We build competition model gliders, and the ailerons and flaps of our new wing need a servo thin enough to lie between the skins.
Please design a thin digital wing servo that runs straight from a two-cell lithium pack.

1. Volume is 2,000 a year. Works cost should stay under 60 euros each.
2. At 8.2 V it must give 0.59 N m at stall and turn 60 degrees in 0.10 s.
3. It must hold 0.2 N m for as long as a flap stays down. The shortest arm has its pushrod hole at 10 mm.
4. Travel is 60 degrees each way. Even with a faulty signal, the arm must not pass 75 degrees.
5. Free play at the arm, when new, is 1 degree at most.
6. The wing pocket is 11 mm deep, and the servo may touch neither skin. The mounting seats stand 4.5 mm above the lower skin. Their screws run through the depth of the pocket and need 3 mm holes in the servo: two 36 mm apart, and a third on their midline, 29.3 mm away from the arm's side.
7. The body must fit a 33 mm opening between the two upper seats. Along the output axis there is 44 mm for everything.
8. Mass is 30 g at most, with lead and plug.
9. It takes our 5 mm, 25-tooth arms with an M2.5 screw, and plugs into a JR-type receiver socket: 4.8 to 8.4 V, positive pulse, neutral at 1520 microseconds, up to 333 Hz.
10. It works inside a closed wing at -10 to 45 °C, with dew but no spray.
11. Stripped gears must be replaceable on a bench without unsoldering.
12. We run a precision workshop with machining, gear cutting, grinding and bench assembly. Outside firms offer castings, mouldings, sheet work, printed parts, heat treatment, surface finishing, electronics and catalogue parts.

## Design

**What the flap asks**

1. **Load cases.** At mid-travel, stall puts 0.59 N m / 10 mm = 59 N into the shortest arm's pushrod. With the arm at 60 degrees, the same torque means twice that. Holding takes 0.2 N m, about a third of either force. The 0.10 s target means 600 degrees/s.

**Fitting a drive into 11 mm**

2. **Thickness.** The case is 10 mm thick. Its mounting ears are 2 mm thick on the mid-plane, so on seats 4.5 mm high it clears each skin by 0.5 mm.

3. **Motor.** A brushless motor has no brushes to wear on one spot while a flap is held. I take a 10 x 16 mm can, as thick as the case, standing parallel to the output. Along that axis the sum is 6 (lug) + 3.6 (floor and board) + 16 (motor) + 10.3 (gears and bearing) + 3.3 (spline) = 39.2 mm.

4. **Five stages on two pins.** Motor speed over output speed calls for about 245:1.
   - Four stages need nearly 4:1 each. With nine-tooth pinions of module 0.3, the 36-tooth wheels measure 11 mm. With eight teeth they measure 9.8 mm, and clearance and 0.5 mm walls then fill the pocket. With seven they fit, but the pinions keep a rim of only 0.3 mm over a 1.1 mm pin, half a tooth's height.
   - Five stages in a straight row add up to 25.8 mm of centres. With the output wheel's and motor's outer halves that is 35 mm before any end wall, too long for the 33 mm opening.
   - So five stages shuttle between two fixed pins: 7:21, 8:27, 9:26, 9:26 and 10:29, or 245:1. Motor and output stand 15.3 mm apart, and the body is 30 mm long.

5. **Torque and speed.** The motor gives 2.8 mN m/A. Stall needs 590 / 245 = 2.4 mN m plus losses: 1.2 A at a train efficiency of 0.73, 1.4 A at 0.62. The current limit is trimmed on each servo within that range. At 26,000 rpm the output turns at 637 degrees/s, or 0.094 s for 60 degrees. The rotor, 1.1 g with a 4 mm magnet, needs only a few milliseconds to speed up.

**Teeth at their limit**

6. **One module, shifted teeth.** All stages use one 0.3 hob, which saves tooling cost. A seven-tooth pinion is undercut unless its teeth are shifted out by 1 - 7/17 = 0.59 module. I shift all pinions by 0.6 and the wheels in by as much, which keeps the centres standard. By the same rule the 21-tooth wheel, shifted in by more than 0.24 module, is then undercut, and the 26- and 27-tooth wheels slightly. The 21-tooth wheel's load is light, but how smoothly all of these run is to be tested.

7. **Steel and face widths.** The last mesh carries 590 / 4.35 = 136 N on 2.6 mm of face. The flank stress is 190 x 2.5 x √(136 / (2.6 x 3.0) x 3.9/2.9), about 2,300 MPa. Holding 0.2 N m gives 1,340 MPa. Case-hardened 16MnCr5 at 60 HRC bears 2,400 for short and 1,500 for good. Faces shrink towards the motor: 1.4, 0.7, 0.6 and 0.6 mm.

8. **Two-piece gears.** Wheels lie 0.15 mm apart, so a hob has no room to run out beside a wheel. Each pinion on the pins is hobbed over its full length, and its wheel is pressed onto the turned-down teeth.

9. **Pins.** The long pin is 1.2 mm thick and spans 6 mm. Taken as simply supported, it sees 188 N mm / 0.17 mm³, or about 1,100 MPa, at stall, which hardened bearing steel stands, as it yields at about 1,700. Both pins are pressed into the cover and steadied in the gear deck.

**Holding the output**

10. **Bearings.** A 5 x 9 x 2.5 bearing passes over the 4.98 mm spline and leaves 0.5 mm of case wall. A 2 x 6 x 2.5 bearing sits in the deck, 8.5 mm lower between centres. With the rod pulling along the case, they carry 158 and 67 N at stall in mid-travel, against static ratings of 169 and 99 N. At 60 degrees the rod's force doubles, and the upper one would see √((187 + 34)² + 93²) = 240 N. A 10 mm bearing would leave no wall.

11. **Stops and sensor.** A tooth under the output wheel meets two horns on the deck at 65 degrees each way. A 5 kilohm, 270 degree potentiometer below reads the output itself, through an acetal coupler whose crush ribs take out play.

**A case in three slices**

12. **Material and split.** Walls fall to 0.4 mm beside the output wheel, and the case must carry off the motor's heat, so it is aluminium 6061-T6. The middle slice holds the motor's pilot hole, the pin holes and the lower bearing seat, all cut in one set-up. The motor's can has clearance there, so the pilot alone sets the first mesh.

13. **Milled, not cast.** Three dies at a guessed 30,000 euros add 15 euros to each of the first year's servos, a quarter of the cost aim. The bores would still need milling.

14. **Windows.** A bore for a 10 mm can breaks through a 10 mm case in feather edges. A 3 mm window in each broad face removes them and leaves edges about 0.2 mm thick.

15. **Board and lead.** The 23.7 x 8.4 mm board lies on a ledge below the motor and is soldered to its pins. An unequally spaced pin keys it. The supply enters through a 2 A chip fuse, and a 3 mm hole lets a screwdriver reach the potentiometer's screw. A film insulates the floor. The flat three-core lead leaves through a rubber grommet, squeezed 0.4 mm as the case closes. After 2 s of stall, or at 80 °C, the controller folds back to 0.45 A: 0.45² x 5 ohm = 1 W.

**Making**

- Case parts: milled from bar; the middle one is anodised.
- Wheels and pinions: turned, hobbed, case-hardened and ground on the ends. The pinion bores are lapped to 0.01 mm of play on graded pins, which is bench work.
- Output gear: turned, hobbed and milled, with the spline broached; case-hardened below the spline and ground on both seats.
- Motor pinion: 42CrMo4, turned, reamed and hobbed.
- Coupler moulded in acetal, grommet in NBR; film die-cut; board etched and reflowed.
- Bought: motor, potentiometer, fuse, bearings, pins, shims, screws, plug and seal label.

**Assembly, upside down in a nest**

1. Press the upper bearing and both pins into the cover.
2. Insert the output gear at mid-travel, then the top shims, gears 4 to 1 with grease, and the bottom shims.
3. Fit the lower bearing and the motor to the middle case, and lower it onto the cover.
4. Fit coupler and potentiometer, then the board with its lead and grommet.
5. Close the lower case, turn the servo over and tighten four M1.6 x 18 screws.
6. Calibrate travel, trim the current and apply the seal label.

For service, the same screws free the cover with its gears. The tang slides out of the coupler and no wire is touched. Tang and slot must be lined up again on closing.

**Check against the brief**

- Cost and volume: not costed. Milling, the single hob and catalogue parts serve the aim; lapping works against it. Quotes and bench times must be summed before release.
- 0.59 N m: not shown yet. Near mid-travel there is 4% in hand on the last flanks and 7% on the upper bearing, but only 2% at the 0.62 N m that trimming allows, and the pin's bending loads the face unevenly. That must be worked out, and the last face widened if needed. Open towards the ends of travel: on the 10 mm arm, a stall beyond about 30 degrees exceeds the upper bearing's static rating, by 40% at 60 degrees. A 20 mm arm would keep the load to 165 N, even at 0.62 N m; the buyer must say whether the 10 mm arm can stall there. The rating marks the first lasting dents, not breakage: for slow turning that needn't be quiet, bearing handbooks accept a static safety of 0.5, and here it is 169 / 240 = 0.7. Whether play grows after many stalls at 60 degrees is to be tested.
- 0.10 s: 0.094 s running free; to be tested.
- Holding 0.2 N m: the flanks see 1,340 of 1,500 MPa, but await the same sum for uneven load. The current suffices: 200 / 245 / 2.8 = 0.29 A, and friction helps to hold. At 0.45 A the case should warm by about 30 K, an estimate to be tested at 45 °C.
- Travel: 60 degrees met, with stops at 65. To show that 75 is never passed, the blow on horns and teeth must be worked out. A full-speed hit on the aluminium horns is to be tested.
- Free play: about 0.8 degrees estimated (teeth 0.35, pins 0.3, bearings 0.15); to be tested.
- Pocket, seats and holes: met; 10 mm thick, 0.5 mm clear of each skin. Holes: 3 mm, 36 mm apart, the third 25.9 + 3.4 = 29.3 mm away.
- Opening and length: met by the 30 mm body. The 39.2 mm leave 4.8 mm for the arm and screw beyond the spline, to be checked on an arm. The grommet stands 5 mm out of one end, but 7 mm clear of the ear above it, so the seat may reach only that far down: to be agreed.
- Mass: met, at 27 g of 30, with 3 g left for the board's chips.
- Arm and plug: met. Supply range and pulse: to be tested.
- Environment: to be tested. The windows are open, so the servo is not sealed. Dew can reach the board, which needs a lacquer that isn't in the model yet. The controller limits the current, but a shorted bridge escapes that limit and could set the lead alight, so the board has a 2 A fuse, between the 1.4 A of a stall and the plug's 3 A. A cut in flight would leave an aileron loose, so at 80 °C the controller doesn't cut the drive but falls back to 0.45 A. A hot winding has about 6 ohm and makes 1.2 W of that, for about 45 + 1.2 x 30 = 81 °C; whether motor and board last at that heat is to be tested.
- Gear replacement: met for the output gear and the four gears on the pins. Met for the motor pinion only by changing its motor too: pressing on a new pinion needs the shaft backed from behind, where the board is soldered on. A plain board would also hide the potentiometer's screw. Through the 3 mm hole a screwdriver reaches it and its 2.8 mm head drops out, so motor, board and sensor come out still soldered together and a spare set with its own lead goes in. The servo must then be calibrated, trimmed and sealed again. The hole leaves the tracks (8.4 - 3) / 2 = 2.7 mm on each side. The motor pinion's teeth carry less than 4 N, so it is the least likely to strip. Whether such a set will do is still to be asked of the buyer.

We shall not release the servo until the fuse, the heat limit and the change to a spare set have been tested, and the open sums and questions settled.

design.py (build123d, millimetres) builds the pieces and their assembly, and ends with product, the parts list, where each made piece names the folder of its shop programs. Its other words: bodies: what moves as one, the first standing still; joins: how the copies of a body hold; joints: a tree, each at 0 in the pose drawn; stops: copies that meet at the end of a range; couples: gears, screws, belts and cables; cables: drawn only; order: each copy with the way it comes from, and how far; show: about six seconds of the product at work; stands: false if it is held, hung or bolted down; mounted: what a wall, door or bench holds; part_of: the larger machine; carries: the load of its use; yearly: how many are made in a year; spec: the ratings, loads, sizes and flows of such a product; drives: what moves each axis; tools: tool points with their payload. Part 1 of 2:

FILE: design.py
"""Thin brushless wing servo: three-part aluminium case, five spur stages of 245:1, 0.59 N m and 0.10 s for 60 degrees at 8.2 V."""
from itertools import accumulate
from math import acos, asin, cos, pi, radians, sin, tan

from build123d import *


# Case. Heights ending in _Z count from the underside of the lower case.
CASE_L, CASE_W, CASE_R = 30, 10, 1.4
LOWER_H, MIDDLE_H, COVER_H = 14.4, 7.5, 8
SEAM_Z = LOWER_H + MIDDLE_H
TOP_Z = SEAM_Z + COVER_H
EDGE = 0.2  # broken edges
LEAD_IN, FINE_LEAD_IN = 0.3, 0.1  # the fine one is for pin holes, gear bores and thin walls
LEAD_IN_SHIFT = 0.5  # a lead-in cut this far off centre runs out before the thin broad walls
PILOT_H, PILOT_PLAY = 1, 0.06  # pilots between the case parts
EAR_SPAN, EAR_T, EAR_R, EAR_PITCH, MOUNT_D = 41.6, 2, 1.5, 36, 3
LUG_W, LUG_H = 9.5, 6
LUG_HOLE_DROP = 3.4
SCREW_X, SCREW_Y = 13.6, 3.6
SCREW_PLACES = [(sx * SCREW_X, sy * SCREW_Y) for sx in (-1, 1) for sy in (-1, 1)]
RECESS_DEPTH, RECESS_R = 1.2, 1.5  # the recess is rounded about its screw
SCREW_D, SCREW_PITCH, SCREW_L, SCREW_HOLE, SCREW_HEAD = 1.6, 0.35, 18, 1.7, (2.8, 0.8)  # thread and length
THREAD_DEPTH, TAP_DRILL_DEPTH = 4.5, 5.5
WINDOW_W, WINDOW_Z = 3, 3.4  # a window in each broad face

# Gear train, from the motor to the output: pinion teeth, wheel teeth, the pinion's shortened addendum, face width
# The flanks are case-hardened to 60 HRC, and bear 1500 MPa for good and 2400 for short. By ISO 6336 the last three meshes see
# 1090, 1260 and 1340 MPa at 0.2 N m, and 1860, 2170 and 2300 at 0.59; the roots then see 750 MPa at most.
STAGES = [(7, 21, 0.8, 0.6), (8, 27, 0.8, 0.6), (9, 26, 0.85, 0.7), (9, 26, 0.85, 1.4), (10, 29, 0.85, 2.6)]
PINION_TEETH, WHEEL_TEETH, ADDENDUM, FACE = zip(*STAGES)
MODULE = 0.3  # the finest hob, for all stages
SHIFT = 0.6  # a pinion is shifted out, which thickens its rim, and its wheel in by as much
PRESSURE_ANGLE, BACKLASH = 20, 0.008  # off each gear
WHEEL_BACKLASH = [0.022, *4 * [BACKLASH]]  # more off wheel 1, whose mate stands wherever the motor's pilot has play
# A gear's bore is lapped to a plug gauge once it is hardened and its wheel is on, and the pins are graded to it; here it is reamed to size
PIN_PLAY = 0.01  # free play at the output: teeth 0.35, pins 0.3 and bearings 0.15 degrees
GEAR_GAP = 0.15  # between wheels
CENTRES = [MODULE * (pinion + wheel) / 2 for pinion, wheel in zip(PINION_TEETH, WHEEL_TEETH)]
RATIOS = [wheel / pinion for pinion, wheel in zip(PINION_TEETH, WHEEL_TEETH)]
PINION_TIP_D = [MODULE * (teeth + 2 * addendum + 2 * SHIFT) for teeth, addendum in zip(PINION_TEETH, ADDENDUM)]
WHEEL_TIP_D = [MODULE * (teeth + 2 - 2 * SHIFT) for teeth in WHEEL_TEETH]
STUB_D = [tip - 0.4 for tip in PINION_TIP_D]  # a pinion's teeth run on through its wheel, turned down to a serration
SERRATION_TIGHT = 0.02
OUTPUT_X = -8.4
PIN_B_X = OUTPUT_X + CENTRES[4]
PIN_A_X = PIN_B_X + CENTRES[3]
MOTOR_X = PIN_A_X + CENTRES[0]
PIN_A_D, PIN_A_L, PIN_B_D, PIN_B_L, PIN_TIGHT, PIN_CHAMFER = 1.1, 8, 1.2, 10, 0.01, 0.15
GEAR_BORE = [pin + PIN_PLAY for pin in 2 * (PIN_A_D, PIN_B_D)]
SHIM_BORE, SHIM_D, SHIM_T, END_FLOAT = 1.25, 2.2, 0.1, 0.05  # the float is set by picking the top shim: 0.05, 0.1 or 0.15

# Motor
MOTOR_D, MOTOR_L, MOTOR_Z, MOTOR_BORE = 10, 16, 19.6, 10.05
MOTOR_PILOT_D, MOTOR_PILOT_H, MOTOR_SHAFT_D = 3.5, 0.6, 1
MOTOR_ROOM_D = 10.1  # the middle case stands clear of the can, so the pilot alone sets the first mesh
MOTOR_PINION_L, MOTOR_PINION_BORE = 1.2, 0.99
MOTOR_SCREW_D, MOTOR_SCREW_PITCH, MOTOR_SCREW_L, MOTOR_SCREW_HOLE, MOTOR_SCREW_HEAD = 1.4, 0.3, 4, 1.5, (2.5, 0.8)
MOTOR_SCREW_R, MOTOR_SCREW_ANGLES = 3, (-75, 75)  # not opposite each other, so the motor goes in one way only
MOTOR_SCREW_PLACES = [(MOTOR_SCREW_R * cos(radians(angle)), MOTOR_SCREW_R * sin(radians(angle))) for angle in MOTOR_SCREW_ANGLES]
MOTOR_PIN_D, MOTOR_PIN_L, MOTOR_PIN_R, MOTOR_PIN_HOLE = 0.5, 2, 3, 0.7  # three phases and five Hall leads
MOTOR_PIN_ANGLES = [10, *(22.5 + 45 * k for k in range(1, 8))]  # the first stands out of step and keys the board
MOTOR_PINS = [(MOTOR_PIN_R * cos(radians(angle)), MOTOR_PIN_R * sin(radians(angle))) for angle in MOTOR_PIN_ANGLES]

# Gear room and the levels of the five wheels
DECK_Z = MOTOR_Z + 0.65
LEVEL_Z = list(accumulate((face + GEAR_GAP for face in FACE[:4]), initial=DECK_Z + SHIM_T))
STEP_Z = LEVEL_Z[1] - SHIM_T
STACK_A_Z, STACK_B_Z = LEVEL_Z[4], LEVEL_Z[4] + FACE[4]
PINION_L = [top - foot for foot, top in zip(LEVEL_Z, (LEVEL_Z[2], LEVEL_Z[3], STACK_A_Z, STACK_B_Z))]
CEILING_A_Z, CEILING_B_Z = STACK_A_Z + SHIM_T + END_FLOAT, STACK_B_Z + SHIM_T + END_FLOAT
GEAR_ROOM_W, OUTPUT_ROOM_D, PINION_ROOM_W, WHEEL_1_ROOM_D, WHEEL_ROOM_W = 9, 9.2, 5, 7, 8.7
# Both pins are pressed to the floors of deep holes in the cover, next to the loaded gears; the deck steadies their feet.
PIN_A_Z, PIN_B_Z = MOTOR_Z + 0.1, MOTOR_Z - 0.3
COVER_PIN_HOLES = [(PIN_A_X, PIN_A_D - PIN_TIGHT, CEILING_A_Z, PIN_A_Z + PIN_A_L), (PIN_B_X, PIN_B_D - PIN_TIGHT, CEILING_B_Z, PIN_B_Z + PIN_B_L)]  # x, diameter, mouth, floor
DECK_PIN_HOLES = [(PIN_A_X, PIN_A_D + PIN_PLAY, DECK_Z, MOTOR_Z - 0.2), (PIN_B_X, PIN_B_D + PIN_PLAY, STEP_Z, PIN_B_Z - 0.2)]
END_PILOT_X, UNDER_PILOT_X = 9.8, -4.5

# Output. The spline is the 25-tooth, 5 mm servo spline; the arm's screw is M2.5.
SPLINE_TEETH, SPLINE_D, SPLINE_ROOT_D, SPLINE_GROOVE, SPLINE_GROOVE_FLOOR, SPLINE_PROUD = 25, 4.98, 4.5, 60, 0.08, 3.3
SPLINE_HOLE_D, SPLINE_CHAMFER = 5.4, 0.3
RUN_OUT_D, RUN_OUT_W = 4.4, 0.4  # for the broach, inside the cover
ARM_R = 10  # the shortest arm's hole
ARM_SCREW_D, ARM_SCREW_PITCH, ARM_THREAD_DEPTH, ARM_DRILL_DEPTH, ARM_COUNTERSINK = 2.5, 0.45, 3.8, 4.8, 2.9
# The pushrod runs along x, in the plane of the wing. At 0.59 N m the upper bearing carries 158 N and the lower 67 N;
# their static ratings are 169 and 99 N. At 0.2 N m they carry a third of that.
UPPER_BEARING, LOWER_BEARING = (5, 9, 2.5), (2, 6, 2.5)  # MR95 and MR62, open: bore, outside, width
SHAFT_PLAY, RING_TIGHT = 0.004, 0.008  # the output is ground to a push fit, so that it can be changed; the outer rings are a light press
SEAT_D, JOURNAL_D = UPPER_BEARING[0] - SHAFT_PLAY, LOWER_BEARING[0] - SHAFT_PLAY
COVER_SEAT_D, DECK_SEAT_D = UPPER_BEARING[1] - RING_TIGHT, LOWER_BEARING[1] - RING_TIGHT
SHOULDER_D, SHOULDER_H, NECK_D = 5.6, 0.1, 2.6
UPPER_BEARING_Z = CEILING_B_Z  # the output has the gears' end float, so the cover never loads the balls
LOWER_BEARING_Z = STEP_Z - LOWER_BEARING[2]
SEAT_FLOOR_Z = UPPER_BEARING_Z + UPPER_BEARING[2]
RELIEF_D, RELIEF_H = 7, 0.08  # keeps the cover off the inner ring
TRAVEL, STOP_TOOTH_ANGLE, STOP_TOOTH_H, STOP_TOOTH_R = 65, 14, 1.4, 1.6  # the angles count to each side
HORN_ANGLE = TRAVEL + STOP_TOOTH_ANGLE
HORN_Z, STOP_FLOOR_Z = LEVEL_Z[4] - 0.2, LEVEL_Z[4] - STOP_TOOTH_H - 0.2
RING_BORE, RING_END_X = 6.7, -6
TANG_T, TANG_L, TANG_Z = 1, 1.5, LOWER_BEARING_Z - 0.1

# Position sensor
COUPLER_D, COUPLER_L, COUPLER_PLAY, COUPLER_ROOM_D = 4, 2.8, 0.1, 5
RIB_PITCH, RIB_W, RIB_CRUSH = 1.1, 0.3, 0.045  # the coupler slides on both pairs of flats, and four crush ribs take out its play
POT_D, POT_H, POT_PLATE_T, POT_SEAT_D = 7.4, 2, 0.6, 7.45  # its face lies on the floor of the seat
POT_LUG_X, POT_LUG_W, POT_LUG_T, POT_SCREW_X, POT_SCREW_L = 3.2, 4.2, 1.4, 5.5, 4
POT_TANG_L = 1.3
POT_Z = LOWER_H - PILOT_H
POT_THREAD_DEPTH, POT_DRILL_DEPTH = 3.2, 4
POT_PINS, POT_PIN_L = [(0.6, y) for y in (-2, 0, 2)], 1.5
COUPLER_Z = POT_Z + POT_H + 0.1

# Board and its room
BOARD_ROOM_W, LEDGE, FLOOR_T = 8.8, 0.5, 1
BOARD_W, BOARD_T, BOARD_Z = 8.4, 0.8, 2.4  # soldered to the motor in a jig that stands for the ledge
FILM_W, FILM_T = 7.5, 0.1
LEAD_PADS, LEAD_PAD_HOLE = [(-9.3, y) for y in (-1.5, 0, 1.5)], 0.7  # signal, supply, ground
POT_PADS, POT_PAD_HOLE = [(-7.8, y) for y in (-1.3, 0, 1.3)], 0.5  # 3.3 V, wiper, ground
DRIVER_HOLE = 3  # under the potentiometer's screw, whose head passes through
FUSE_SIZE, FUSE_AT = (0.8, 1.6, 0.5), (-11.2, 0)  # next to the supply pad

# Cable exit
LEAD_D, LEAD_Z, SENSOR_WIRE_D = 1.2, 12, 0.6
NOTCH_W, NOTCH_Z, SILL_T = 4.2, 10.4, 1
LIP_H, LIP_W, LIP_PLAY = 1, 3.6, 0.1  # a lip in each case part; the screws leave no room for more at the sides
GROMMET_L, GROMMET_ROOT, GROMMET_TIP, GROMMET_R = 5, (6, 5.6), (4.8, 3.8), 1.6
GROMMET_NECK_L = 2
LIP_T = GROMMET_NECK_L - SILL_T
GRIP_H = 0.4  # the middle case presses the neck down by this much, and the neck grips the lead
SEAL_D, SEAL_T = 10, 0.08

# Plug: JR servo type, three sockets at 2.54 for 0.64 square pins
PLUG_L, PLUG_W, PLUG_T, PLUG_PITCH, CONTACT_W = 14.3, 8, 2.6, 2.54, 1.7
PLUG_AT, PLUG_TURN = (10.9, -41.2, 3 * LEAD_D + PLUG_T / 2), 200

ON_BASE = (Align.CENTER, Align.CENTER, Align.MIN)
HANGING = (Align.CENTER, Align.CENTER, Align.MAX)


def level(z):
    return Plane.XY.offset(z)


def polar(radius, angle):
    return radius * cos(angle), radius * sin(angle)


def case_outline():
    with BuildSketch() as sketch:
        RectangleRounded(CASE_L, CASE_W, CASE_R)
    return sketch.sketch


def obround(x0, x1, width):
    with BuildSketch() as sketch:
        with Locations(((x0 + x1) / 2, 0)):
            SlotCenterToCenter(x1 - x0, width)
    return sketch.sketch


def sector(radius, half_angle):
    """A slice of a disc, about +x."""
    with BuildSketch() as sketch:
        with BuildLine():
            rim = CenterArc((0, 0), radius, -half_angle, 2 * half_angle)
            Polyline(rim @ 1, (0, 0), rim @ 0)
        make_face()
    return sketch.sketch


def bore(x, y, diameter, z0, z1, lead_in=0):
    """Cuts a flat-bottomed bore from its mouth at z0 to z1."""
    with Locations(Plane((x, y, z0), z_dir=(0, 0, z1 - z0))):
        Cylinder(diameter / 2, abs(z1 - z0), align=ON_BASE, mode=Mode.SUBTRACT)
        if lead_in:
            Cone(diameter / 2 + lead_in, diameter / 2, lead_in, align=ON_BASE, mode=Mode.SUBTRACT)


def end_lead_in(x, side, diameter, z, way):
    """Cuts a lead-in on one side, along x, of a bore whose mouth is at z and which runs up (way 1) or down (-1)."""
    radius = diameter / 2 - LEAD_IN_SHIFT
    with Locations(Plane((x + side * LEAD_IN_SHIFT, 0, z), z_dir=(0, 0, way))):
        Cone(radius + LEAD_IN, radius, LEAD_IN, align=ON_BASE, mode=Mode.SUBTRACT)


# Teeth

def root_radius(teeth, shift):
    return MODULE * (teeth / 2 - 1.25 + shift)


def half_tooth(teeth, shift, radius, backlash=BACKLASH):
    """Half the angle that an involute tooth fills at this radius."""
    alpha = radians(PRESSURE_ANGLE)
    local = acos(min(1, MODULE * teeth / 2 * cos(alpha) / radius))
    return (pi / 2 + 2 * shift * tan(alpha) - backlash / MODULE) / teeth + tan(alpha) - alpha - tan(local) + local


def gear_outline(teeth, shift, tip_d, backlash=BACKLASH):
    """Involute teeth, the first on +x."""
    root, base, tip, pitch = root_radius(teeth, shift), MODULE * teeth / 2 * cos(radians(PRESSURE_ANGLE)), tip_d / 2, 2 * pi / teeth

    def flank(tooth, side, radius):
        return polar(radius, tooth * pitch + side * half_tooth(teeth, shift, radius, backlash))

    with BuildSketch() as sketch:
        with BuildLine():
            for k in range(teeth):
                for side in (-1, 1):
                    Line(flank(k, side, root), flank(k, side, base))
                    ThreePointArc(*(flank(k, side, r) for r in (base, (base + tip) / 2, tip)))
                ThreePointArc(flank(k, -1, tip), polar(tip, k * pitch), flank(k, 1, tip))
                ThreePointArc(flank(k, 1, root), polar(root, (k + 0.5) * pitch), flank(k + 1, -1, root))
        make_face()
    return sketch.sketch


def pinion_outline(stage):
    return gear_outline(PINION_TEETH[stage], SHIFT, PINION_TIP_D[stage])


def wheel_outline(stage):
    return gear_outline(WHEEL_TEETH[stage], -SHIFT, WHEEL_TIP_D[stage], WHEEL_BACKLASH[stage])


def serration(stage):
    """Corners of the broached hole that grips the stub of this stage's pinion: tight on flanks and tips, clear at the roots."""
    teeth, shift = PINION_TEETH[stage], SHIFT
    inner, outer = root_radius(teeth, shift) + 0.4 * MODULE, (STUB_D[stage] - SERRATION_TIGHT) / 2
    flank = [(r, half_tooth(teeth, shift, r) - SERRATION_TIGHT / 2 / r) for r in (inner, (inner + outer) / 2, outer)]
    tooth = [(r, -half) for r, half in flank] + flank[::-1]
    return [polar(r, 2 * pi * k / teeth + angle) for k in range(teeth) for r, angle in tooth]


def make_wheel(number):
    with BuildPart() as wheel:
        with BuildSketch():
            add(wheel_outline(number - 1))
            Polygon(*serration(number), align=None, mode=Mode.SUBTRACT)
        extrude(amount=FACE[number - 1])
    return wheel.part


def make_pinion(number):
    length, stub, rim = PINION_L[number - 1], STUB_D[number] / 2, PINION_TIP_D[number]
    with BuildPart() as pinion:
        extrude(pinion_outline(number), amount=length)
        with BuildSketch(Plane.XZ):  # the stub with its lead-in, and the shoulder that the wheel stops on
            Polygon((stub - FINE_LEAD_IN, 0), (rim, 0), (rim, FACE[number - 1]), (stub, FACE[number - 1]), (stub, FINE_LEAD_IN), align=None)
        revolve(axis=Axis.Z, mode=Mode.SUBTRACT)
        for mouth in (0, length):
            bore(0, 0, GEAR_BORE[number - 1], mouth, length - mouth, FINE_LEAD_IN)
    return pinion.part


def make_wheel_1():
    return make_wheel(1)


def make_wheel_2():
    return make_wheel(2)


def make_wheel_3():
    return make_wheel(3)


def make_wheel_4():
    return make_wheel(4)


def make_pinion_1():
    return make_pinion(1)


def make_pinion_2():
    return make_pinion(2)


def make_pinion_3():
    return make_pinion(3)


def make_pinion_4():
    return make_pinion(4)


def make_motor_pinion():
    """The end at z = 0 is chamfered, and slides into mesh."""
    rim = PINION_TIP_D[0] / 2
    with BuildPart() as pinion:
        extrude(pinion_outline(0), amount=MOTOR_PINION_L)
        with BuildSketch(Plane.XZ):
            Polygon((rim - LEAD_IN, 0), (rim + LEAD_IN, 0), (rim + LEAD_IN, 2 * LEAD_IN), align=None)
        revolve(axis=Axis.Z, mode=Mode.SUBTRACT)
        bore(0, 0, MOTOR_PINION_BORE, MOTOR_PINION_L, 0, FINE_LEAD_IN)
    return pinion.part


# The output gear's own heights, from the underside of its wheel
SEAT_FOOT = FACE[4] + SHOULDER_H
SEAT_TOP = SEAT_FLOOR_Z - END_FLOAT - LEVEL_Z[4]
SPLINE_FOOT = SEAT_TOP + RUN_OUT_W
SPLINE_TOP = TOP_Z + SPLINE_PROUD - LEVEL_Z[4]
NECK_FOOT = STEP_Z - LEVEL_Z[4]
TANG_ROOT = TANG_Z - LEVEL_Z[4]
TANG_END = TANG_ROOT - TANG_L


def spline_groove(depth):
    """Corners of one groove, from the middle of its floor outward along +x."""
    floor = SPLINE_GROOVE_FLOOR / 2
    mouth = floor + depth * tan(radians(SPLINE_GROOVE / 2))
    return [(depth, -mouth), (0, -floor), (0, floor), (depth, mouth)]


def tang_flats(diameter, z0, z1):
    """Cuts two flats from z0 to a shaft's end at z1, and sharpens that end to a wedge, which turns the coupler into line."""
    half, taper = TANG_T / 2, LEAD_IN if z1 > z0 else -LEAD_IN
    with BuildSketch(Plane.YZ) as flats:
        Polygon((half, z0), (diameter, z0), (diameter, z1), (half - LEAD_IN, z1), (half, z1 - taper), align=None)
        mirror(about=Plane.YZ)
    extrude(flats.sketch, amount=diameter, both=True, mode=Mode.SUBTRACT)


def stop_root(side):
    """The fillet between the neck and one flank of the stop tooth: its centre, and its foot on the flank."""
    reach, flank = NECK_D / 2 + STOP_TOOTH_R, radians(STOP_TOOTH_ANGLE)
    spread = asin(STOP_TOOTH_R / reach)
    return polar(reach, side * (flank + spread)), polar(reach * cos(spread), side * flank)


def make_output_gear():
    with BuildPart() as gear:
        with BuildSketch(level(SPLINE_FOOT)):
            Circle(SPLINE_D / 2)
            with PolarLocations(SPLINE_ROOT_D / 2, SPLINE_TEETH):
                Polygon(*spline_groove(0.4)[::-1], align=None, mode=Mode.SUBTRACT)
        extrude(amount=SPLINE_TOP - SPLINE_FOOT)
        with BuildSketch(Plane.XZ):  # lead-in for the arm
            rim, past = SPLINE_D / 2, 0.2
            Polygon((rim - SPLINE_CHAMFER - past, SPLINE_TOP + past), (rim + past, SPLINE_TOP - SPLINE_CHAMFER - past), (rim + past, SPLINE_TOP + past), align=None)
        revolve(axis=Axis.Z, mode=Mode.SUBTRACT)
        steps = [(JOURNAL_D, TANG_END, NECK_FOOT), (NECK_D, NECK_FOOT, -STOP_TOOTH_H), (SHOULDER_D, 0, SEAT_FOOT), (SEAT_D, SEAT_FOOT, SEAT_TOP), (RUN_OUT_D, SEAT_TOP, SPLINE_FOOT)]
        for diameter, z0, z1 in steps:
            with Locations((0, 0, z0)):
                Cylinder(diameter / 2, z1 - z0, align=ON_BASE)
        chamfer(gear.edges().sort_by(Axis.Z)[0], LEAD_IN)
        teeth = wheel_outline(4)
        extrude(teeth, amount=FACE[4])
        with BuildSketch():  # stop tooth
            add(sector(OUTPUT_ROOM_D / 2, STOP_TOOTH_ANGLE))
            add(teeth, mode=Mode.INTERSECT)
            (centre, foot), (far_centre, far_foot) = stop_root(-1), stop_root(1)
            Polygon((0, 0), centre, foot, far_foot, far_centre, align=None)
            with Locations(centre, far_centre):
                Circle(STOP_TOOTH_R, mode=Mode.SUBTRACT)
            Circle(NECK_D / 2)
        extrude(amount=-STOP_TOOTH_H)
        tang_flats(JOURNAL_D, TANG_ROOT, TANG_END)
        bore(0, 0, ARM_SCREW_D, SPLINE_TOP, SPLINE_TOP - ARM_THREAD_DEPTH, (ARM_COUNTERSINK - ARM_SCREW_D) / 2)
        bore(0, 0, ARM_SCREW_D - ARM_SCREW_PITCH, SPLINE_TOP, SPLINE_TOP - ARM_DRILL_DEPTH)
    return gear.part


# Case

def make_top_cover():
    with BuildPart() as cover:
        extrude(case_outline(), amount=COVER_H)
        chamfer(cover.edges().group_by(Axis.Z)[-1], EDGE)
        with BuildPart() as ears:
            with BuildSketch(Plane.XZ):
                with Locations((0, COVER_H / 2)):
                    RectangleRounded(EAR_SPAN, COVER_H, EAR_R)
                    with GridLocations(EAR_PITCH, 0, 2, 1):
                        Circle(MOUNT_D / 2, mode=Mode.SUBTRACT)
            extrude(amount=EAR_T / 2, both=True)
            chamfer(ears.faces().filter_by(Axis.Y).edges(), EDGE)
        with BuildSketch(level(COVER_H)):  # recesses for the screw heads
            with GridLocations(CASE_L, CASE_W, 2, 2):
                RectangleRounded(CASE_L - 2 * (SCREW_X - RECESS_R), CASE_W - 2 * (SCREW_Y - RECESS_R), RECESS_R)
        extrude(amount=-RECESS_DEPTH, mode=Mode.SUBTRACT)
        for x, y in SCREW_PLACES:
            bore(x, y, SCREW_HOLE, 0, COVER_H)
        # gear room, bearing seat and pin holes
        extrude(obround(OUTPUT_X, -OUTPUT_X, GEAR_ROOM_W), amount=CEILING_A_Z - SEAM_Z, mode=Mode.SUBTRACT)
        seat_mouth, seat_floor = UPPER_BEARING_Z - SEAM_Z, SEAT_FLOOR_Z - SEAM_Z
        bore(OUTPUT_X, 0, OUTPUT_ROOM_D, 0, seat_mouth)
        end_lead_in(OUTPUT_X, -1, OUTPUT_ROOM_D, 0, 1)
        extrude(obround(OUTPUT_X, PIN_B_X, PINION_ROOM_W), amount=seat_mouth, mode=Mode.SUBTRACT)
        bore(OUTPUT_X, 0, COVER_SEAT_D, seat_mouth, seat_floor, FINE_LEAD_IN)
        bore(OUTPUT_X, 0, RELIEF_D, seat_floor, seat_floor + RELIEF_H)
        bore(OUTPUT_X, 0, SPLINE_HOLE_D, seat_floor, COVER_H)
        for x, diameter, mouth, floor in COVER_PIN_HOLES:
            bore(x, 0, diameter, mouth - SEAM_Z, floor - SEAM_Z, FINE_LEAD_IN)
    return cover.part


def end_pilot():
    """The pilot at the motor end of the deck, which enters the cover's gear room."""
    with BuildSketch() as sketch:
        with Locations((-OUTPUT_X, 0)):
            Circle((GEAR_ROOM_W - PILOT_PLAY) / 2)
        with Locations((END_PILOT_X, 0)):
            Rectangle(CASE_L, CASE_W, align=(Align.MIN, Align.CENTER), mode=Mode.INTERSECT)
    return sketch.sketch


def stop_ring():
    """The pilot at the output end of the deck; its two horns are the stops."""
    with BuildSketch() as sketch:
        with Locations((OUTPUT_X, 0)):
            Circle((OUTPUT_ROOM_D - PILOT_PLAY) / 2)
        with Locations((RING_END_X, 0)):
            Rectangle(CASE_L, CASE_W, align=(Align.MAX, Align.CENTER), mode=Mode.INTERSECT)
    return sketch.sketch


def under_pilot():
    """The pilot under the middle case, which enters the board room and carries the potentiometer."""
    return obround(OUTPUT_X, UNDER_PILOT_X, BOARD_ROOM_W - PILOT_PLAY)


def lip_outline(play=0):
    """A lip of the grommet seen from above, behind the sill; the case's end face is x = 0."""
    with BuildSketch() as sketch:
        with Locations((SILL_T + (LIP_T + play) / 2, 0)):
            SlotOverall(LIP_W + play, LIP_T + play, rotation=90)
    return sketch.sketch


def make_middle_case():
    with BuildPart() as case:
        extrude(case_outline(), amount=MIDDLE_H)
        # pilots and stops
        extrude(under_pilot(), amount=-PILOT_H)
        chamfer(case.edges().group_by(Axis.Z)[0], LEAD_IN)
        for outline, height in ((end_pilot(), PILOT_H), (stop_ring(), HORN_Z - SEAM_Z)):
            with BuildSketch(level(MIDDLE_H)):
                add(outline)
            extrude(amount=height)
            chamfer(case.edges().group_by(Axis.Z)[-1].filter_by(GeomType.CIRCLE), LEAD_IN)
        with BuildSketch(level(STOP_FLOOR_Z - LOWER_H)):
            with Locations((OUTPUT_X, 0)):
                add(sector(GEAR_ROOM_W, HORN_ANGLE), rotation=180)
        extrude(amount=STOP_TOOTH_H, mode=Mode.SUBTRACT)
        # gear deck
        top, deck, step = HORN_Z - LOWER_H, DECK_Z - LOWER_H, STEP_Z - LOWER_H
        bore(OUTPUT_X, 0, RING_BORE, top, step)
        with BuildSketch(level(step)):
            add(obround(PIN_B_X, PIN_A_X, WHEEL_ROOM_W))
        extrude(amount=top - step, mode=Mode.SUBTRACT)
        bore(PIN_A_X, 0, WHEEL_1_ROOM_D, step, deck)
        bore(OUTPUT_X, 0, DECK_SEAT_D, step, LOWER_BEARING_Z - LOWER_H, LEAD_IN)
        for x, diameter, mouth, floor in DECK_PIN_HOLES:
            bore(x, 0, diameter, mouth - LOWER_H, floor - LOWER_H, FINE_LEAD_IN)
        # motor bore and its two windows
        bore(MOTOR_X, 0, MOTOR_ROOM_D, 0, MOTOR_Z - LOWER_H)
        for side in (-1, 1):
            end_lead_in(MOTOR_X, side, MOTOR_ROOM_D, 0, 1)
        with Locations((MOTOR_X, 0)):
            Box(WINDOW_W, CASE_W, MOTOR_Z - LOWER_H, align=ON_BASE, mode=Mode.SUBTRACT)
        bore(MOTOR_X, 0, MOTOR_PILOT_D, 0, MIDDLE_H)
        for x, y in MOTOR_SCREW_PLACES:
            bore(MOTOR_X + x, y, MOTOR_SCREW_HOLE, 0, MIDDLE_H)
        # potentiometer seat
        bore(OUTPUT_X, 0, POT_SEAT_D, -PILOT_H, POT_H - PILOT_H, FINE_LEAD_IN)
        bore(OUTPUT_X, 0, COUPLER_ROOM_D, 0, MIDDLE_H)
        bore(OUTPUT_X + POT_SCREW_X, 0, SCREW_D, -PILOT_H, POT_THREAD_DEPTH - PILOT_H)
        bore(OUTPUT_X + POT_SCREW_X, 0, SCREW_D - SCREW_PITCH, -PILOT_H, POT_DRILL_DEPTH - PILOT_H)
        with BuildSketch():  # groove for the grommet's upper lip
            with Locations((-CASE_L / 2, 0)):
                add(lip_outline(LIP_PLAY))
        extrude(amount=LIP_H, mode=Mode.SUBTRACT)
        for x, y in SCREW_PLACES:
            bore(x, y, SCREW_HOLE, 0, MIDDLE_H)
    return case.part


def lip_pocket():
    """Behind the sill of the cable notch: the room for the grommet's lower lip."""
    with BuildSketch() as sketch:
        with Locations((-CASE_L / 2 + SILL_T, 0)):
            RectangleRounded(NOTCH_W, NOTCH_W, 1, align=(Align.MIN, Align.CENTER))
    return sketch.sketch


def make_lower_case():
    with BuildPart() as case:
        extrude(case_outline(), amount=LOWER_H)
        chamfer(case.edges().group_by(Axis.Z)[0], EDGE)
        with BuildSketch(Plane.XZ):  # third mounting lug
            RectangleRounded(LUG_W, 2 * LUG_H, EAR_R)
            with Locations((0, -LUG_HOLE_DROP)):
                Circle(MOUNT_D / 2, mode=Mode.SUBTRACT)
        extrude(amount=EAR_T / 2, both=True)
        # board room with its ledge
        with BuildSketch(level(BOARD_Z)):
            add(obround(OUTPUT_X, MOTOR_X, BOARD_ROOM_W))
        extrude(amount=LOWER_H, mode=Mode.SUBTRACT)
        with BuildSketch(level(FLOOR_T)):
            add(obround(OUTPUT_X, MOTOR_X, BOARD_ROOM_W - 2 * LEDGE))
        extrude(amount=LOWER_H, mode=Mode.SUBTRACT)
        # motor bore and its two windows
        bore(MOTOR_X, 0, MOTOR_BORE, LOWER_H, WINDOW_Z)
        end_lead_in(MOTOR_X, 1, MOTOR_BORE, LOWER_H, -1)
        with Locations((MOTOR_X, 0, WINDOW_Z)):
            Box(WINDOW_W, CASE_W, LOWER_H, align=ON_BASE, mode=Mode.SUBTRACT)
        # cable notch
        with Locations((-CASE_L / 2, 0, NOTCH_Z)):
            Box(2 * NOTCH_W, NOTCH_W, LOWER_H, align=ON_BASE, mode=Mode.SUBTRACT)
        with BuildSketch(level(NOTCH_Z)):
            add(lip_pocket())
        extrude(amount=-LIP_H, mode=Mode.SUBTRACT)
        for x, y in SCREW_PLACES:
            bore(x, y, SCREW_D, LOWER_H, LOWER_H - THREAD_DEPTH)
            bore(x, y, SCREW_D - SCREW_PITCH, LOWER_H, LOWER_H - TAP_DRILL_DEPTH)
    return case.part


# Small made pieces

def double_d(diameter, across_flats):
    with BuildSketch() as sketch:
        Circle(diameter / 2)
        Rectangle(2 * diameter, across_flats, mode=Mode.INTERSECT)
    return sketch.sketch


def make_coupler():
    with BuildPart() as coupler:
        with BuildSketch():
            Circle(COUPLER_D / 2)
            add(double_d(LOWER_BEARING[0] + COUPLER_PLAY, TANG_T + COUPLER_PLAY), mode=Mode.SUBTRACT)
            with GridLocations(RIB_PITCH, TANG_T - 2 * RIB_CRUSH + RIB_W, 2, 2):
                Circle(RIB_W / 2)
        extrude(amount=COUPLER_L)
        for mouth, way in ((0, 1), (COUPLER_L, -1)):  # a funnel at each end, along the slot and over the ribs
            with BuildSketch(level(mouth)):
                SlotOverall(LOWER_BEARING[0] + 2 * LEAD_IN, TANG_T + 2 * LEAD_IN)
            with BuildSketch(level(mouth + way * (LEAD_IN + FINE_LEAD_IN))):
                SlotOverall(LOWER_BEARING[0] - 2 * FINE_LEAD_IN, TANG_T - 2 * FINE_LEAD_IN)
            loft(mode=Mode.SUBTRACT)
    return coupler.part


def lead_hole():
    with BuildSketch() as sketch:
        SlotOverall(3 * LEAD_D, LEAD_D)
    return sketch.sketch


def grommet_blank():
    """The grommet without its hole: the lead's axis is x, and the case's end face is x = 0."""
    with BuildPart() as blank:
        for x, size in ((0, GROMMET_ROOT), (-GROMMET_L, GROMMET_TIP)):
            with BuildSketch(Plane.YZ.offset(x)):
                RectangleRounded(*size, GROMMET_R)
        loft()
        neck_h = LOWER_H - NOTCH_Z + GRIP_H
        with Locations((0, 0, NOTCH_Z - LEAD_Z)):
            Box(GROMMET_NECK_L, NOTCH_W, neck_h, align=(Align.MIN, Align.CENTER, Align.MIN))
        with BuildSketch(level(NOTCH_Z - LEAD_Z - LIP_H)):
            add(lip_outline())
        extrude(amount=neck_h + 2 * LIP_H)
    return blank.part


def make_grommet():
    with BuildPart() as grommet:
        add(grommet_blank())
        with BuildSketch(Plane.YZ):
            add(lead_hole())
        extrude(amount=GROMMET_L, both=True, mode=Mode.SUBTRACT)
    return grommet.part


def make_control_board():
    """The bare board, in the case's x and y."""
    with BuildPart() as board:
        extrude(obround(OUTPUT_X, MOTOR_X, BOARD_W), amount=BOARD_T)
        bore(OUTPUT_X + POT_SCREW_X, 0, DRIVER_HOLE, 0, BOARD_T)
        for places, diameter in (([(MOTOR_X + x, y) for x, y in MOTOR_PINS], MOTOR_PIN_HOLE), (LEAD_PADS, LEAD_PAD_HOLE), (POT_PADS, POT_PAD_HOLE)):
            for x, y in places:
                bore(x, y, diameter, 0, BOARD_T)
    return board.part


def make_insulating_film():
    with BuildPart() as film:
        extrude(obround(OUTPUT_X, MOTOR_X, FILM_W), amount=FILM_T)
    return film.part


# Bought pieces

def make_fuse():
    """Chip fuse, which stands on the board."""
    with BuildPart() as fuse:
        Box(*FUSE_SIZE, align=ON_BASE)
    return fuse.part


def make_screw(diameter, length, head):
    """Cross-recessed pan head screw for precision instruments, JCIS 10-70."""
    head_d, head_h = head
    with BuildPart() as screw:
        Cylinder(head_d / 2, head_h, align=ON_BASE)
        fillet(screw.edges().sort_by(Axis.Z)[-1], head_h / 2)
        Cylinder(diameter / 2, length, align=HANGING)
        chamfer(screw.edges().sort_by(Axis.Z)[0], diameter / 8)
        for plane in (Plane.XZ, Plane.YZ):
            with BuildSketch(plane):
                Polygon((-0.33 * head_d, head_h), (-0.1 * head_d, 0.1), (0.1 * head_d, 0.1), (0.33 * head_d, head_h), align=None)
            extrude(amount=0.07 * head_d, both=True, mode=Mode.SUBTRACT)
    return screw.part


def make_ring(inside, outside, width):
    with BuildPart() as ring:
        Cylinder(outside / 2, width, align=ON_BASE)
        bore(0, 0, inside, 0, width)
    return ring.part


def make_bearing(inside, outside, width):
    section, corner = (outside - inside) / 2, 0.15
    with BuildPart() as inner:
        add(make_ring(inside, inside + 0.6 * section, width))
        chamfer(inner.edges().filter_by(GeomType.CIRCLE).group_by(SortBy.RADIUS)[0], corner)
    with BuildPart() as outer:
        add(make_ring(outside - 0.6 * section, outside, width))
        chamfer(outer.edges().filter_by(GeomType.CIRCLE).group_by(SortBy.RADIUS)[-1], corner)
        with Locations((0, 0, 0.2)):
            add(make_ring(inside + 0.6 * section + 0.06, outside, width - 0.4))
    return inner.part, outer.part


def make_gear_pin(diameter, length):
    with BuildPart() as pin:
        Cylinder(diameter / 2, length, align=ON_BASE)
        chamfer(pin.edges().filter_by(GeomType.CIRCLE), PIN_CHAMFER)
    return pin.part


def make_motor():
    """Can, winding and end caps; the front face is z = 0."""
    with BuildPart() as motor:
        Cylinder(MOTOR_D / 2, MOTOR_L, align=HANGING)
        chamfer(motor.edges().filter_by(GeomType.CIRCLE), LEAD_IN)
        Cylinder(MOTOR_PILOT_D / 2 - 0.01, MOTOR_PILOT_H, align=ON_BASE)
        chamfer(motor.edges().sort_by(Axis.Z)[-1], FINE_LEAD_IN)
        with Locations((0, 0, 1 - MOTOR_L)):  # seam of the rear cap
            add(make_ring(MOTOR_D - 0.2, MOTOR_D + 1, 0.12), mode=Mode.SUBTRACT)
        with Locations(*[(x, y, -MOTOR_L) for x, y in MOTOR_PINS]):
            Cylinder(MOTOR_PIN_D / 2, MOTOR_PIN_L, align=HANGING)
        bore(0, 0, 4.5, -3, 2.5 - MOTOR_L)
        bore(0, 0, MOTOR_SHAFT_D + 0.06, MOTOR_PILOT_H, -MOTOR_L)  # open behind: an anvil backs the shaft while the pinion is pressed on
        for x, y in MOTOR_SCREW_PLACES:
            bore(x, y, MOTOR_SCREW_D, 0, -2.7)
    return motor.part


def make_motor_rotor():
    with BuildPart() as rotor:
        with Locations((0, 0, -MOTOR_L)):
            Cylinder(MOTOR_SHAFT_D / 2, MOTOR_L + DECK_Z - MOTOR_Z + MOTOR_PINION_L, align=ON_BASE)
        with Locations((0, 0, -3.05)):  # magnet
            Cylinder(2, MOTOR_L - 5.6, align=HANGING)
    return rotor.part


def make_potentiometer():
    """Body on a plate with one thick screw lug; the lug's seating face is z = 0."""
    with BuildPart() as pot:
        with Locations((0, 0, -POT_PLATE_T)):
            Cylinder(POT_D / 2, POT_PLATE_T + POT_H, align=ON_BASE)
        chamfer(pot.edges().sort_by(Axis.Z)[-1], LEAD_IN)
        extrude(obround(POT_LUG_X, POT_SCREW_X, POT_LUG_W), amount=-POT_LUG_T)
        with Locations(*[(x, y, -POT_PLATE_T) for x, y in POT_PINS]):
            Box(0.3, 0.7, POT_PIN_L, align=HANGING)
        bore(POT_SCREW_X, 0, SCREW_HOLE, 0, -POT_LUG_T)
        bore(0, 0, LOWER_BEARING[0] + 0.06, POT_H, 0.5)
        bore(0, 0, 6, 0.5, 1.5)
    return pot.part


def make_potentiometer_rotor():
    with BuildPart() as rotor:
        with Locations((0, 0, 0.55)):
            Cylinder(2.8, 0.9, align=ON_BASE)
            Cylinder(LOWER_BEARING[0] / 2, COUPLER_Z - POT_Z + POT_TANG_L - 0.55, align=ON_BASE)
        tang_flats(LOWER_BEARING[0], COUPLER_Z - POT_Z, COUPLER_Z - POT_Z + POT_TANG_L)
    return rotor.part


def make_plug_housing():
    """The lead enters at x = 0, and the sockets open at x = PLUG_L."""
    with BuildPart() as plug:
        Box(PLUG_L, PLUG_W, PLUG_T, align=(Align.MIN, Align.CENTER, Align.CENTER))
        chamfer(plug.edges().filter_by(Axis.X).group_by(Axis.Z)[0], 0.5)
        with GridLocations(0, PLUG_PITCH, 1, 3):
            Box(2 * (PLUG_L - 0.8), CONTACT_W, CONTACT_W, mode=Mode.SUBTRACT)
            Box(2 * PLUG_L, 0.9, 0.9, mode=Mode.SUBTRACT)
            with Locations((9.6, 0, 0)):  # window, and the slits that free the latch
                Box(2.2, CONTACT_W, PLUG_T, align=ON_BASE, mode=Mode.SUBTRACT)
            with Locations((6.9, -0.68, 0), (6.9, 0.68, 0)):
                Box(3.4, 0.34, PLUG_T, align=ON_BASE, mode=Mode.SUBTRACT)
    return plug.part


def make_plug_contact():
    with BuildPart() as contact:
        with Locations((8.5, 0, 0)):  # socket, and the barb that the latch holds
            Box(PLUG_L - 9.3, CONTACT_W, CONTACT_W, align=(Align.MIN, Align.CENTER, Align.CENTER))
            with Locations((0.6, 0, 0)):
                Box(1.2, 0.8, PLUG_T / 2 - 0.1, align=ON_BASE)
        with Locations((1.5, 0, 0)):  # crimp barrel
            Box(7, CONTACT_W, CONTACT_W - 0.2, align=(Align.MIN, Align.CENTER, Align.CENTER))
        with Locations((PLUG_L, 0, 0)):
            Box(10, 0.64, 0.64, mode=Mode.SUBTRACT)
        with Locations(Plane.YZ):
            Cylinder(LEAD_D / 2, 5, align=ON_BASE, mode=Mode.SUBTRACT)
    return contact.part


def make_seal_label():
    """A round label across the lower joint, laid round the corners of the case's end; that end face is x = 0."""
    with BuildPart() as label:
        with BuildSketch():
            with Locations((-CASE_L / 2, 0)):
                RectangleRounded(CASE_L + 2 * SEAL_T, CASE_W + 2 * SEAL_T, CASE_R + SEAL_T)
                add(case_outline(), mode=Mode.SUBTRACT)
        extrude(amount=SEAL_D, both=True)
        with BuildSketch(Plane.YZ):
            Ellipse(SEAL_D / 2 - 0.2, SEAL_D / 2)
        extrude(amount=CASE_R, both=True, mode=Mode.INTERSECT)
    return label.part


# Places and wiring

def at(x, y, z, turn=0):
    """A place in the case; the servo stands on its lug."""
    return Location((x, y, z + LUG_H), (0, 0, turn))


def point(x, y, z):
    return [x, y, z + LUG_H]


def mesh_turns():
    """Each gear's turn that puts its pinion's teeth in the gaps of the next wheel, with the stop tooth at mid-travel."""
    turns, wheel_to_pinion = [180], (0, 0, 180, 0, 0)
    for stage in (4, 3, 2, 1, 0):
        way = wheel_to_pinion[stage]
        turns.insert(0, (way + 180 + 180 / PINION_TEETH[stage] - (turns[0] - way) * RATIOS[stage]) % 360)
    return turns


TRAIN = ["rotor", "gear 1", "gear 2", "gear 3", "gear 4", "output"]
TURN = dict(zip(TRAIN, mesh_turns()))
PLUG = Location(PLUG_AT, (0, 0, PLUG_TURN))
# The flat lead from the grommet to the plug: x, y and z of its middle core, and its twist in degrees
LEAD_WAY = [
    (-22, -0.9, 17.6, 230), (-23.2, -3.2, 17.1, 280), (-25.2, -9.5, 14, 320), (-26.2, -14.2, 10.5, 345), (-26.9, -19.3, 7.2, 360),
    (-27.8, -24.3, 4.8, 375), (-29.2, -34.3, 2.3, 403), (-30.6, -43.1, 1.8, 435), (-30, -46.6, 1.8, 450), (-27.2, -48.4, 1.8, 450),
    (-22.2, -46.3, 1.8, 450), (-17.2, -43.7, 1.8, 450), (-7.1, -40.2, 1.8, 450), (-0.5, -37.4, 1.8, 450), (5.4, -33.9, 1.8, 450),
    (9.8, -29.6, 1.8, 450), (12.3, -29.5, 1.8, 450), (12.2, -32.1, 1.8, 450), (8.4, -35.1, 1.8, 450), (1.8, -39.6, 1.8, 450),
    (-5.2, -43.9, 1.8, 450), (-16.5, -49.7, 1.8, 450), (-22.4, -54.8, 1.8, 450), (-23, -57.6, 1.8, 450), (-20.3, -57.7, 1.8, 450),
    (-16.6, -55.1, 1.8, 450), (-11.4, -52.5, 1.8, 450), (-0.4, -48.5, 1.8, 450), (6.1, -45.7, 1.8, 445), (12, -43.5, 1.5, 405),
    (15.8, -41.7, 1.3, 365), (17.3, -40.7, 2.9, 290), (14.8, -40.1, 4.7, 180),
]


def lead_core(place):
    """One core from its pad to its contact; place is -1 for the signal, 0 for the supply, 1 for the ground."""
    pad_x, pad_y = LEAD_PADS[place + 1]
    bend = 3 * LEAD_D
    way = [
        (point(pad_x, pad_y, BOARD_Z + BOARD_T), (0, 0, 1)),
        (point(pad_x, place * LEAD_D, LEAD_Z - bend), (0, 0, 1)),
        (point(pad_x - bend, place * LEAD_D, LEAD_Z), (-1, 0, 0)),
        (point(-CASE_L / 2 - GROMMET_L, place * LEAD_D, LEAD_Z), (-1, 0, 0)),
    ]
    middle = [Vector(*point(-CASE_L / 2 - GROMMET_L, 0, LEAD_Z)), *(Vector(*row[:3]) for row in LEAD_WAY), Vector(*PLUG_AT)]

    def heading(points, k):
        return ((points[k] - points[k - 1]).normalized() + (points[k + 1] - points[k]).normalized()).normalized()

    mouth, crimp = ((PLUG * Pos(depth, -place * PLUG_PITCH, 0)).position for depth in (0, 3))
    core = [Vector(*way[-1][0])]
    for k, row in enumerate(LEAD_WAY, 1):
        ahead = heading(middle, k)
        left = Vector(0, 0, 1).cross(ahead).normalized()
        core.append(middle[k] + (left * cos(radians(row[3])) + ahead.cross(left) * sin(radians(row[3]))) * (place * LEAD_D))
    core.append(mouth)
    way += [(core[k], heading(core, k)) for k in range(1, len(core) - 1)]
    way += [(end, (crimp - mouth).normalized()) for end in (mouth, crimp)]
    return [["case", list(spot), list(direction)] for spot, direction in way]


def sensor_wire(number):
    (pin_x, pin_y), (pad_x, pad_y) = POT_PINS[number], POT_PADS[number]
    ends = (point(OUTPUT_X + pin_x, pin_y, POT_Z - POT_PLATE_T - POT_PIN_L), point(pad_x, pad_y, BOARD_Z + BOARD_T))
    return [["case", end, [0, 0, -1]] for end in ends]

if __name__ == "__main__":
    upper_inner, upper_outer = make_bearing(*UPPER_BEARING)
    lower_inner, lower_outer = make_bearing(*LOWER_BEARING)
    case_screw = make_screw(SCREW_D, SCREW_L, SCREW_HEAD)
    motor_screw = make_screw(MOTOR_SCREW_D, MOTOR_SCREW_L, MOTOR_SCREW_HEAD)
    shim, contact = make_ring(SHIM_BORE, SHIM_D, SHIM_T), make_plug_contact()
    shim_places = [(PIN_A_X, DECK_Z), (PIN_B_X, STEP_Z), (PIN_A_X, STACK_A_Z), (PIN_B_X, STACK_B_Z)]
    assembly = Compound(children=[
        at(0, 0, LOWER_H) * make_middle_case(),  # Middle case-1
        at(0, 0, 0) * make_lower_case(),  # Lower case-1
        at(0, 0, SEAM_Z) * make_top_cover(),  # Top cover-1
        *[at(x, y, TOP_Z - RECESS_DEPTH) * case_screw for x, y in SCREW_PLACES],  # Case screw
        at(MOTOR_X, 0, MOTOR_Z) * make_motor(),  # Motor-1
        at(MOTOR_X, 0, MOTOR_Z) * make_motor_rotor(),  # Motor rotor-1
        *[at(MOTOR_X + x, y, SEAM_Z) * motor_screw for x, y in MOTOR_SCREW_PLACES],  # Motor screw
        at(MOTOR_X, 0, DECK_Z + MOTOR_PINION_L, TURN["rotor"]) * Rot(180, 0, 0) * make_motor_pinion(),  # Motor pinion-1
        at(PIN_A_X, 0, PIN_A_Z) * make_gear_pin(PIN_A_D, PIN_A_L),  # Short gear pin-1
        at(PIN_B_X, 0, PIN_B_Z) * make_gear_pin(PIN_B_D, PIN_B_L),  # Long gear pin-1
        *[at(x, 0, z) * shim for x, z in shim_places],  # Shim
        at(PIN_A_X, 0, LEVEL_Z[0], TURN["gear 1"]) * make_wheel_1(),  # Wheel 1-1
        at(PIN_A_X, 0, LEVEL_Z[0], TURN["gear 1"]) * make_pinion_1(),  # Pinion 1-1
        at(PIN_B_X, 0, LEVEL_Z[1], TURN["gear 2"]) * make_wheel_2(),  # Wheel 2-1
        at(PIN_B_X, 0, LEVEL_Z[1], TURN["gear 2"]) * make_pinion_2(),  # Pinion 2-1
        at(PIN_A_X, 0, LEVEL_Z[2], TURN["gear 3"]) * make_wheel_3(),  # Wheel 3-1
        at(PIN_A_X, 0, LEVEL_Z[2], TURN["gear 3"]) * make_pinion_3(),  # Pinion 3-1
        at(PIN_B_X, 0, LEVEL_Z[3], TURN["gear 4"]) * make_wheel_4(),  # Wheel 4-1
        at(PIN_B_X, 0, LEVEL_Z[3], TURN["gear 4"]) * make_pinion_4(),  # Pinion 4-1
        at(OUTPUT_X, 0, LEVEL_Z[4], TURN["output"]) * make_output_gear(),  # Output gear-1
        at(OUTPUT_X, 0, UPPER_BEARING_Z) * upper_inner,  # Upper bearing inner ring-1
        at(OUTPUT_X, 0, UPPER_BEARING_Z) * upper_outer,  # Upper bearing outer ring-1
        at(OUTPUT_X, 0, LOWER_BEARING_Z) * lower_inner,  # Lower bearing inner ring-1
        at(OUTPUT_X, 0, LOWER_BEARING_Z) * lower_outer,  # Lower bearing outer ring-1
        at(OUTPUT_X, 0, COUPLER_Z) * make_coupler(),  # Coupler-1
        at(OUTPUT_X, 0, POT_Z) * make_potentiometer(),  # Potentiometer-1
        at(OUTPUT_X, 0, POT_Z) * make_potentiometer_rotor(),  # Potentiometer rotor-1
        at(OUTPUT_X + POT_SCREW_X, 0, POT_Z - POT_LUG_T) * Rot(180, 0, 0) * make_screw(SCREW_D, POT_SCREW_L, SCREW_HEAD),  # Potentiometer screw-1
        at(0, 0, BOARD_Z) * make_control_board(),  # Control board-1
        at(*FUSE_AT, BOARD_Z + BOARD_T) * make_fuse(),  # Fuse-1
        at(0, 0, FLOOR_T) * make_insulating_film(),  # Insulating film-1
        at(-CASE_L / 2, 0, LEAD_Z) * make_grommet(),  # Grommet-1
        at(CASE_L / 2, 0, LOWER_H) * make_seal_label(),  # Seal label-1
        PLUG * make_plug_housing(),  # Plug housing-1
        *[PLUG * Pos(0, k * PLUG_PITCH, 0) * contact for k in (-1, 0, 1)],  # Plug contact
    ])


def made(folder, material, finish, **more):
    return {"folder": folder, "material": material, "finish": finish, **more}


def thread(male, diameter, pitch, start, end):
    return {"male": male, "d": diameter, "pitch": pitch, "from": list(start), "to": list(end)}


def screw(diameter, pitch, length):
    return {"bought": f"cross-recessed pan head screw M{diameter} x {length}, JCIS 10-70 head, with locking patch", "material": "steel", "finish": "nickel",
            "threads": [thread(True, diameter, pitch, (0, 0, 0), (0, 0, -length))]}


def dowel(diameter, length):
    return {"bought": f"hardened and lapped precision pin {diameter} x {length}, graded in steps of 0.002", "material": "bearing steel 100Cr6", "finish": "steel"}


def bearing(name, sizes):
    return {"bought": "ball bearing {} {} x {} x {}".format(name, *sizes), "material": "bearing steel 100Cr6", "finish": "steel"}


def hinge(name, x, z, **more):
    return {"name": name, "type": "hinge", "on": "case", "moves": name, "at": point(x, 0, z), "axis": [0, 0, 1], **more}


def from_above(*copies, travel=12):
    return {"put": list(copies), "from": [0, 0, 1], "travel": travel}


def from_below(*copies, travel=12):
    return {"put": list(copies), "from": [0, 0, -1], "travel": travel}


ALUMINIUM, GEAR_STEEL, MOTOR_PINION_STEEL = "aluminium 6061-T6", "case-hardening steel 16MnCr5", "alloy steel 42CrMo4"
MOTOR = f"brushless motor {MOTOR_D} x {MOTOR_L} with Hall sensors and keyed solder pins, 8.4 V 1.4 A, 5 Ohm, 2.8 mN m/A, 26000 rpm"
POTENTIOMETER = "servo potentiometer 5 kOhm, 270 degrees, 7.5 mm"
PLUG_NAME = "JR servo plug, 3 sockets at 2.54, 3 A"
PINIONS = ["Motor pinion-1", *(f"Pinion {n}-1" for n in range(1, 5))]
WHEELS = [*(f"Wheel {n}-1" for n in range(1, 5)), "Output gear-1"]

product = {
    "name": "Thin brushless wing servo",
    "yearly": 2000,
    "pieces": {
        "Top cover": made("top_cover", ALUMINIUM, "aluminium"),
        "Middle case": made("middle_case", ALUMINIUM, "#a01c2c anodised aluminium"),
        "Lower case": made("lower_case", ALUMINIUM, "aluminium"),
        "Output gear": made("output_gear", GEAR_STEEL, "steel"),
        **{f"Wheel {n}": made(f"wheel_{n}", GEAR_STEEL, "steel") for n in range(1, 5)},
        **{f"Pinion {n}": made(f"pinion_{n}", GEAR_STEEL, "steel") for n in range(1, 5)},
        "Motor pinion": made("motor_pinion", MOTOR_PINION_STEEL, "steel"),
        "Coupler": made("coupler", "acetal (POM)", "white plastic"),
        "Grommet": made("grommet", "rubber NBR", "black rubber"),
        "Control board": made("control_board", "FR4", "green plastic"),
        "Insulating film": made("insulating_film", "PET", "#d08a20 plastic"),
        "Case screw": screw(SCREW_D, SCREW_PITCH, SCREW_L),
        "Motor screw": screw(MOTOR_SCREW_D, MOTOR_SCREW_PITCH, MOTOR_SCREW_L),
        "Potentiometer screw": screw(SCREW_D, SCREW_PITCH, POT_SCREW_L),
        "Short gear pin": dowel(PIN_A_D, PIN_A_L),
        "Long gear pin": dowel(PIN_B_D, PIN_B_L),
        "Shim": {"bought": f"brass shim washer {SHIM_BORE} x {SHIM_D} x {SHIM_T}", "material": "brass C260", "finish": "brass"},
        "Upper bearing inner ring": bearing("MR95", UPPER_BEARING),
        "Upper bearing outer ring": bearing("MR95", UPPER_BEARING),
        "Lower bearing inner ring": bearing("MR62", LOWER_BEARING),
        "Lower bearing outer ring": bearing("MR62", LOWER_BEARING),
        "Motor": {"bought": MOTOR, "material": "steel", "finish": "nickel", "grams": 6.3,
                  "threads": [thread(False, MOTOR_SCREW_D, MOTOR_SCREW_PITCH, (x, y, 0), (x, y, -2.7)) for x, y in MOTOR_SCREW_PLACES]},
        "Motor rotor": {"bought": MOTOR, "material": "steel", "finish": "steel", "grams": 1.1},
        "Potentiometer": {"bought": POTENTIOMETER, "material": "PBT-GF30", "finish": "black plastic", "grams": 0.3},
        "Potentiometer rotor": {"bought": POTENTIOMETER, "material": "brass C360", "finish": "brass", "grams": 0.15},
        "Plug housing": {"bought": PLUG_NAME, "material": "PA6", "finish": "black plastic", "grams": 0.2},
        "Plug contact": {"bought": PLUG_NAME, "material": "phosphor bronze", "finish": "gold", "grams": 0.07},
        "Fuse": {"bought": "chip fuse 2 A, 1.6 x 0.8", "material": "FR4", "finish": "white plastic", "grams": 0.002},
        "Seal label": {"bought": f"self-adhesive foil seal label, {SEAL_D} round", "material": "PET", "finish": "#c9d2d8 plastic", "grams": 0.01},
    },
    "bodies": {
        "case": ["Middle case-1"],
        "output": ["Output gear-1", "Upper bearing inner ring-1", "Lower bearing inner ring-1", "Coupler-1", "Potentiometer rotor-1"],
        **{f"gear {n}": [f"Wheel {n}-1", f"Pinion {n}-1"] for n in range(1, 5)},
        "rotor": ["Motor rotor-1", "Motor pinion-1"],
    },
    "joins": [
        *[[f"Wheel {n}-1", f"Pinion {n}-1", "press"] for n in range(1, 5)],
        ["Motor pinion-1", "Motor rotor-1", "press"],
        ["Short gear pin-1", "Top cover-1", "press"],
        ["Long gear pin-1", "Top cover-1", "press"],
        ["Upper bearing outer ring-1", "Top cover-1", "press"],
        ["Lower bearing outer ring-1", "Middle case-1", "press"],
        ["Control board-1", "Motor-1", "solder"],
        ["Fuse-1", "Control board-1", "solder"],
        ["Insulating film-1", "Lower case-1", "glue"],
        ["Seal label-1", "Lower case-1", "glue"],
        ["Seal label-1", "Middle case-1", "glue"],
    ],
    "joints": [
        hinge("output", OUTPUT_X, TOP_Z, range=[-TRAVEL, TRAVEL]),  # stop to stop; the controller keeps within 60 each way
        hinge("gear 4", PIN_B_X, LEVEL_Z[3]),
        hinge("gear 3", PIN_A_X, LEVEL_Z[2]),
        hinge("gear 2", PIN_B_X, LEVEL_Z[1]),
        hinge("gear 1", PIN_A_X, LEVEL_Z[0]),
        hinge("rotor", MOTOR_X, MOTOR_Z),
    ],
    "stops": [{"joint": "output", "at": end, "between": ["Output gear-1", "Middle case-1"]} for end in (-TRAVEL, TRAVEL)],
    "couples": [{"follows": TRAIN[k], "drive": TRAIN[k + 1], "ratio": -RATIOS[k], "between": [PINIONS[k], WHEELS[k]]} for k in (4, 3, 2, 1, 0)],
    # The current limit is trimmed on the test rig until the servo stalls at 0.59 to 0.62 N m. With 0.73 for the five meshes that is
    # 1.2 A: 3.4 mN m x 245 x 0.73 = 0.6 N m. A stiff train, at 0.62, takes the most that is allowed, 1.4 A; at 6 V it still gives 0.5 N m.
    # 26000 rpm at 8.2 V is 635 degrees a second, and 455 at 6 V.
    "drives": [{"joint": "output", "by": ["Motor-1", "Motor rotor-1"], "rated": 0.2, "peak": 0.59, "speed": 600, "brake": False}],
    "tools": [{"on": "Output gear-1", "at": point(OUTPUT_X, -ARM_R, TOP_Z + SPLINE_PROUD), "payload_kg": 2}],
    "carries": [{"on": ["Output gear-1"], "newtons": 59, "way": [1, 0, 0]}],
    # Rail VBAT: 4.8 to 8.4 V, 1.4 A at most, from the receiver by the red and brown cores (26 AWG) to J1; through the 2 A fuse F1 it feeds the bridge Q11 to Q32 and the regulator U2.
    # Rail +3V3: 20 mA from U2, for the controller U1, the potentiometer and the motor's Hall sensors.
    # Command pulse: orange core, J1, R1, U1. Position: potentiometer, three sensor wires, J2, U1's converter.
    # Motor: three phases from the bridge by J3, and three Hall signals to U1 by J4. There is no brake, fan or stop button;
    # the controller reads the shunt R3, limits the current and keeps a running sum of the winding's heat. After 2 s of stall it folds
    # back to 0.45 A, which holds the rated torque with 1 W and warms the case by 30 K. It does so at once when U1's own temperature sensor reads 80 C.
    "cables": [
        *[{"d": LEAD_D, "finish": f"{colour} plastic", "through": lead_core(place)} for place, colour in ((-1, "#f7a84a"), (0, "#e02a20"), (1, "#5e4034"))],
        *[{"d": SENSOR_WIRE_D, "finish": f"{colour} plastic", "through": sensor_wire(k)} for k, colour in enumerate(("red", "white", "black"))],
    ],
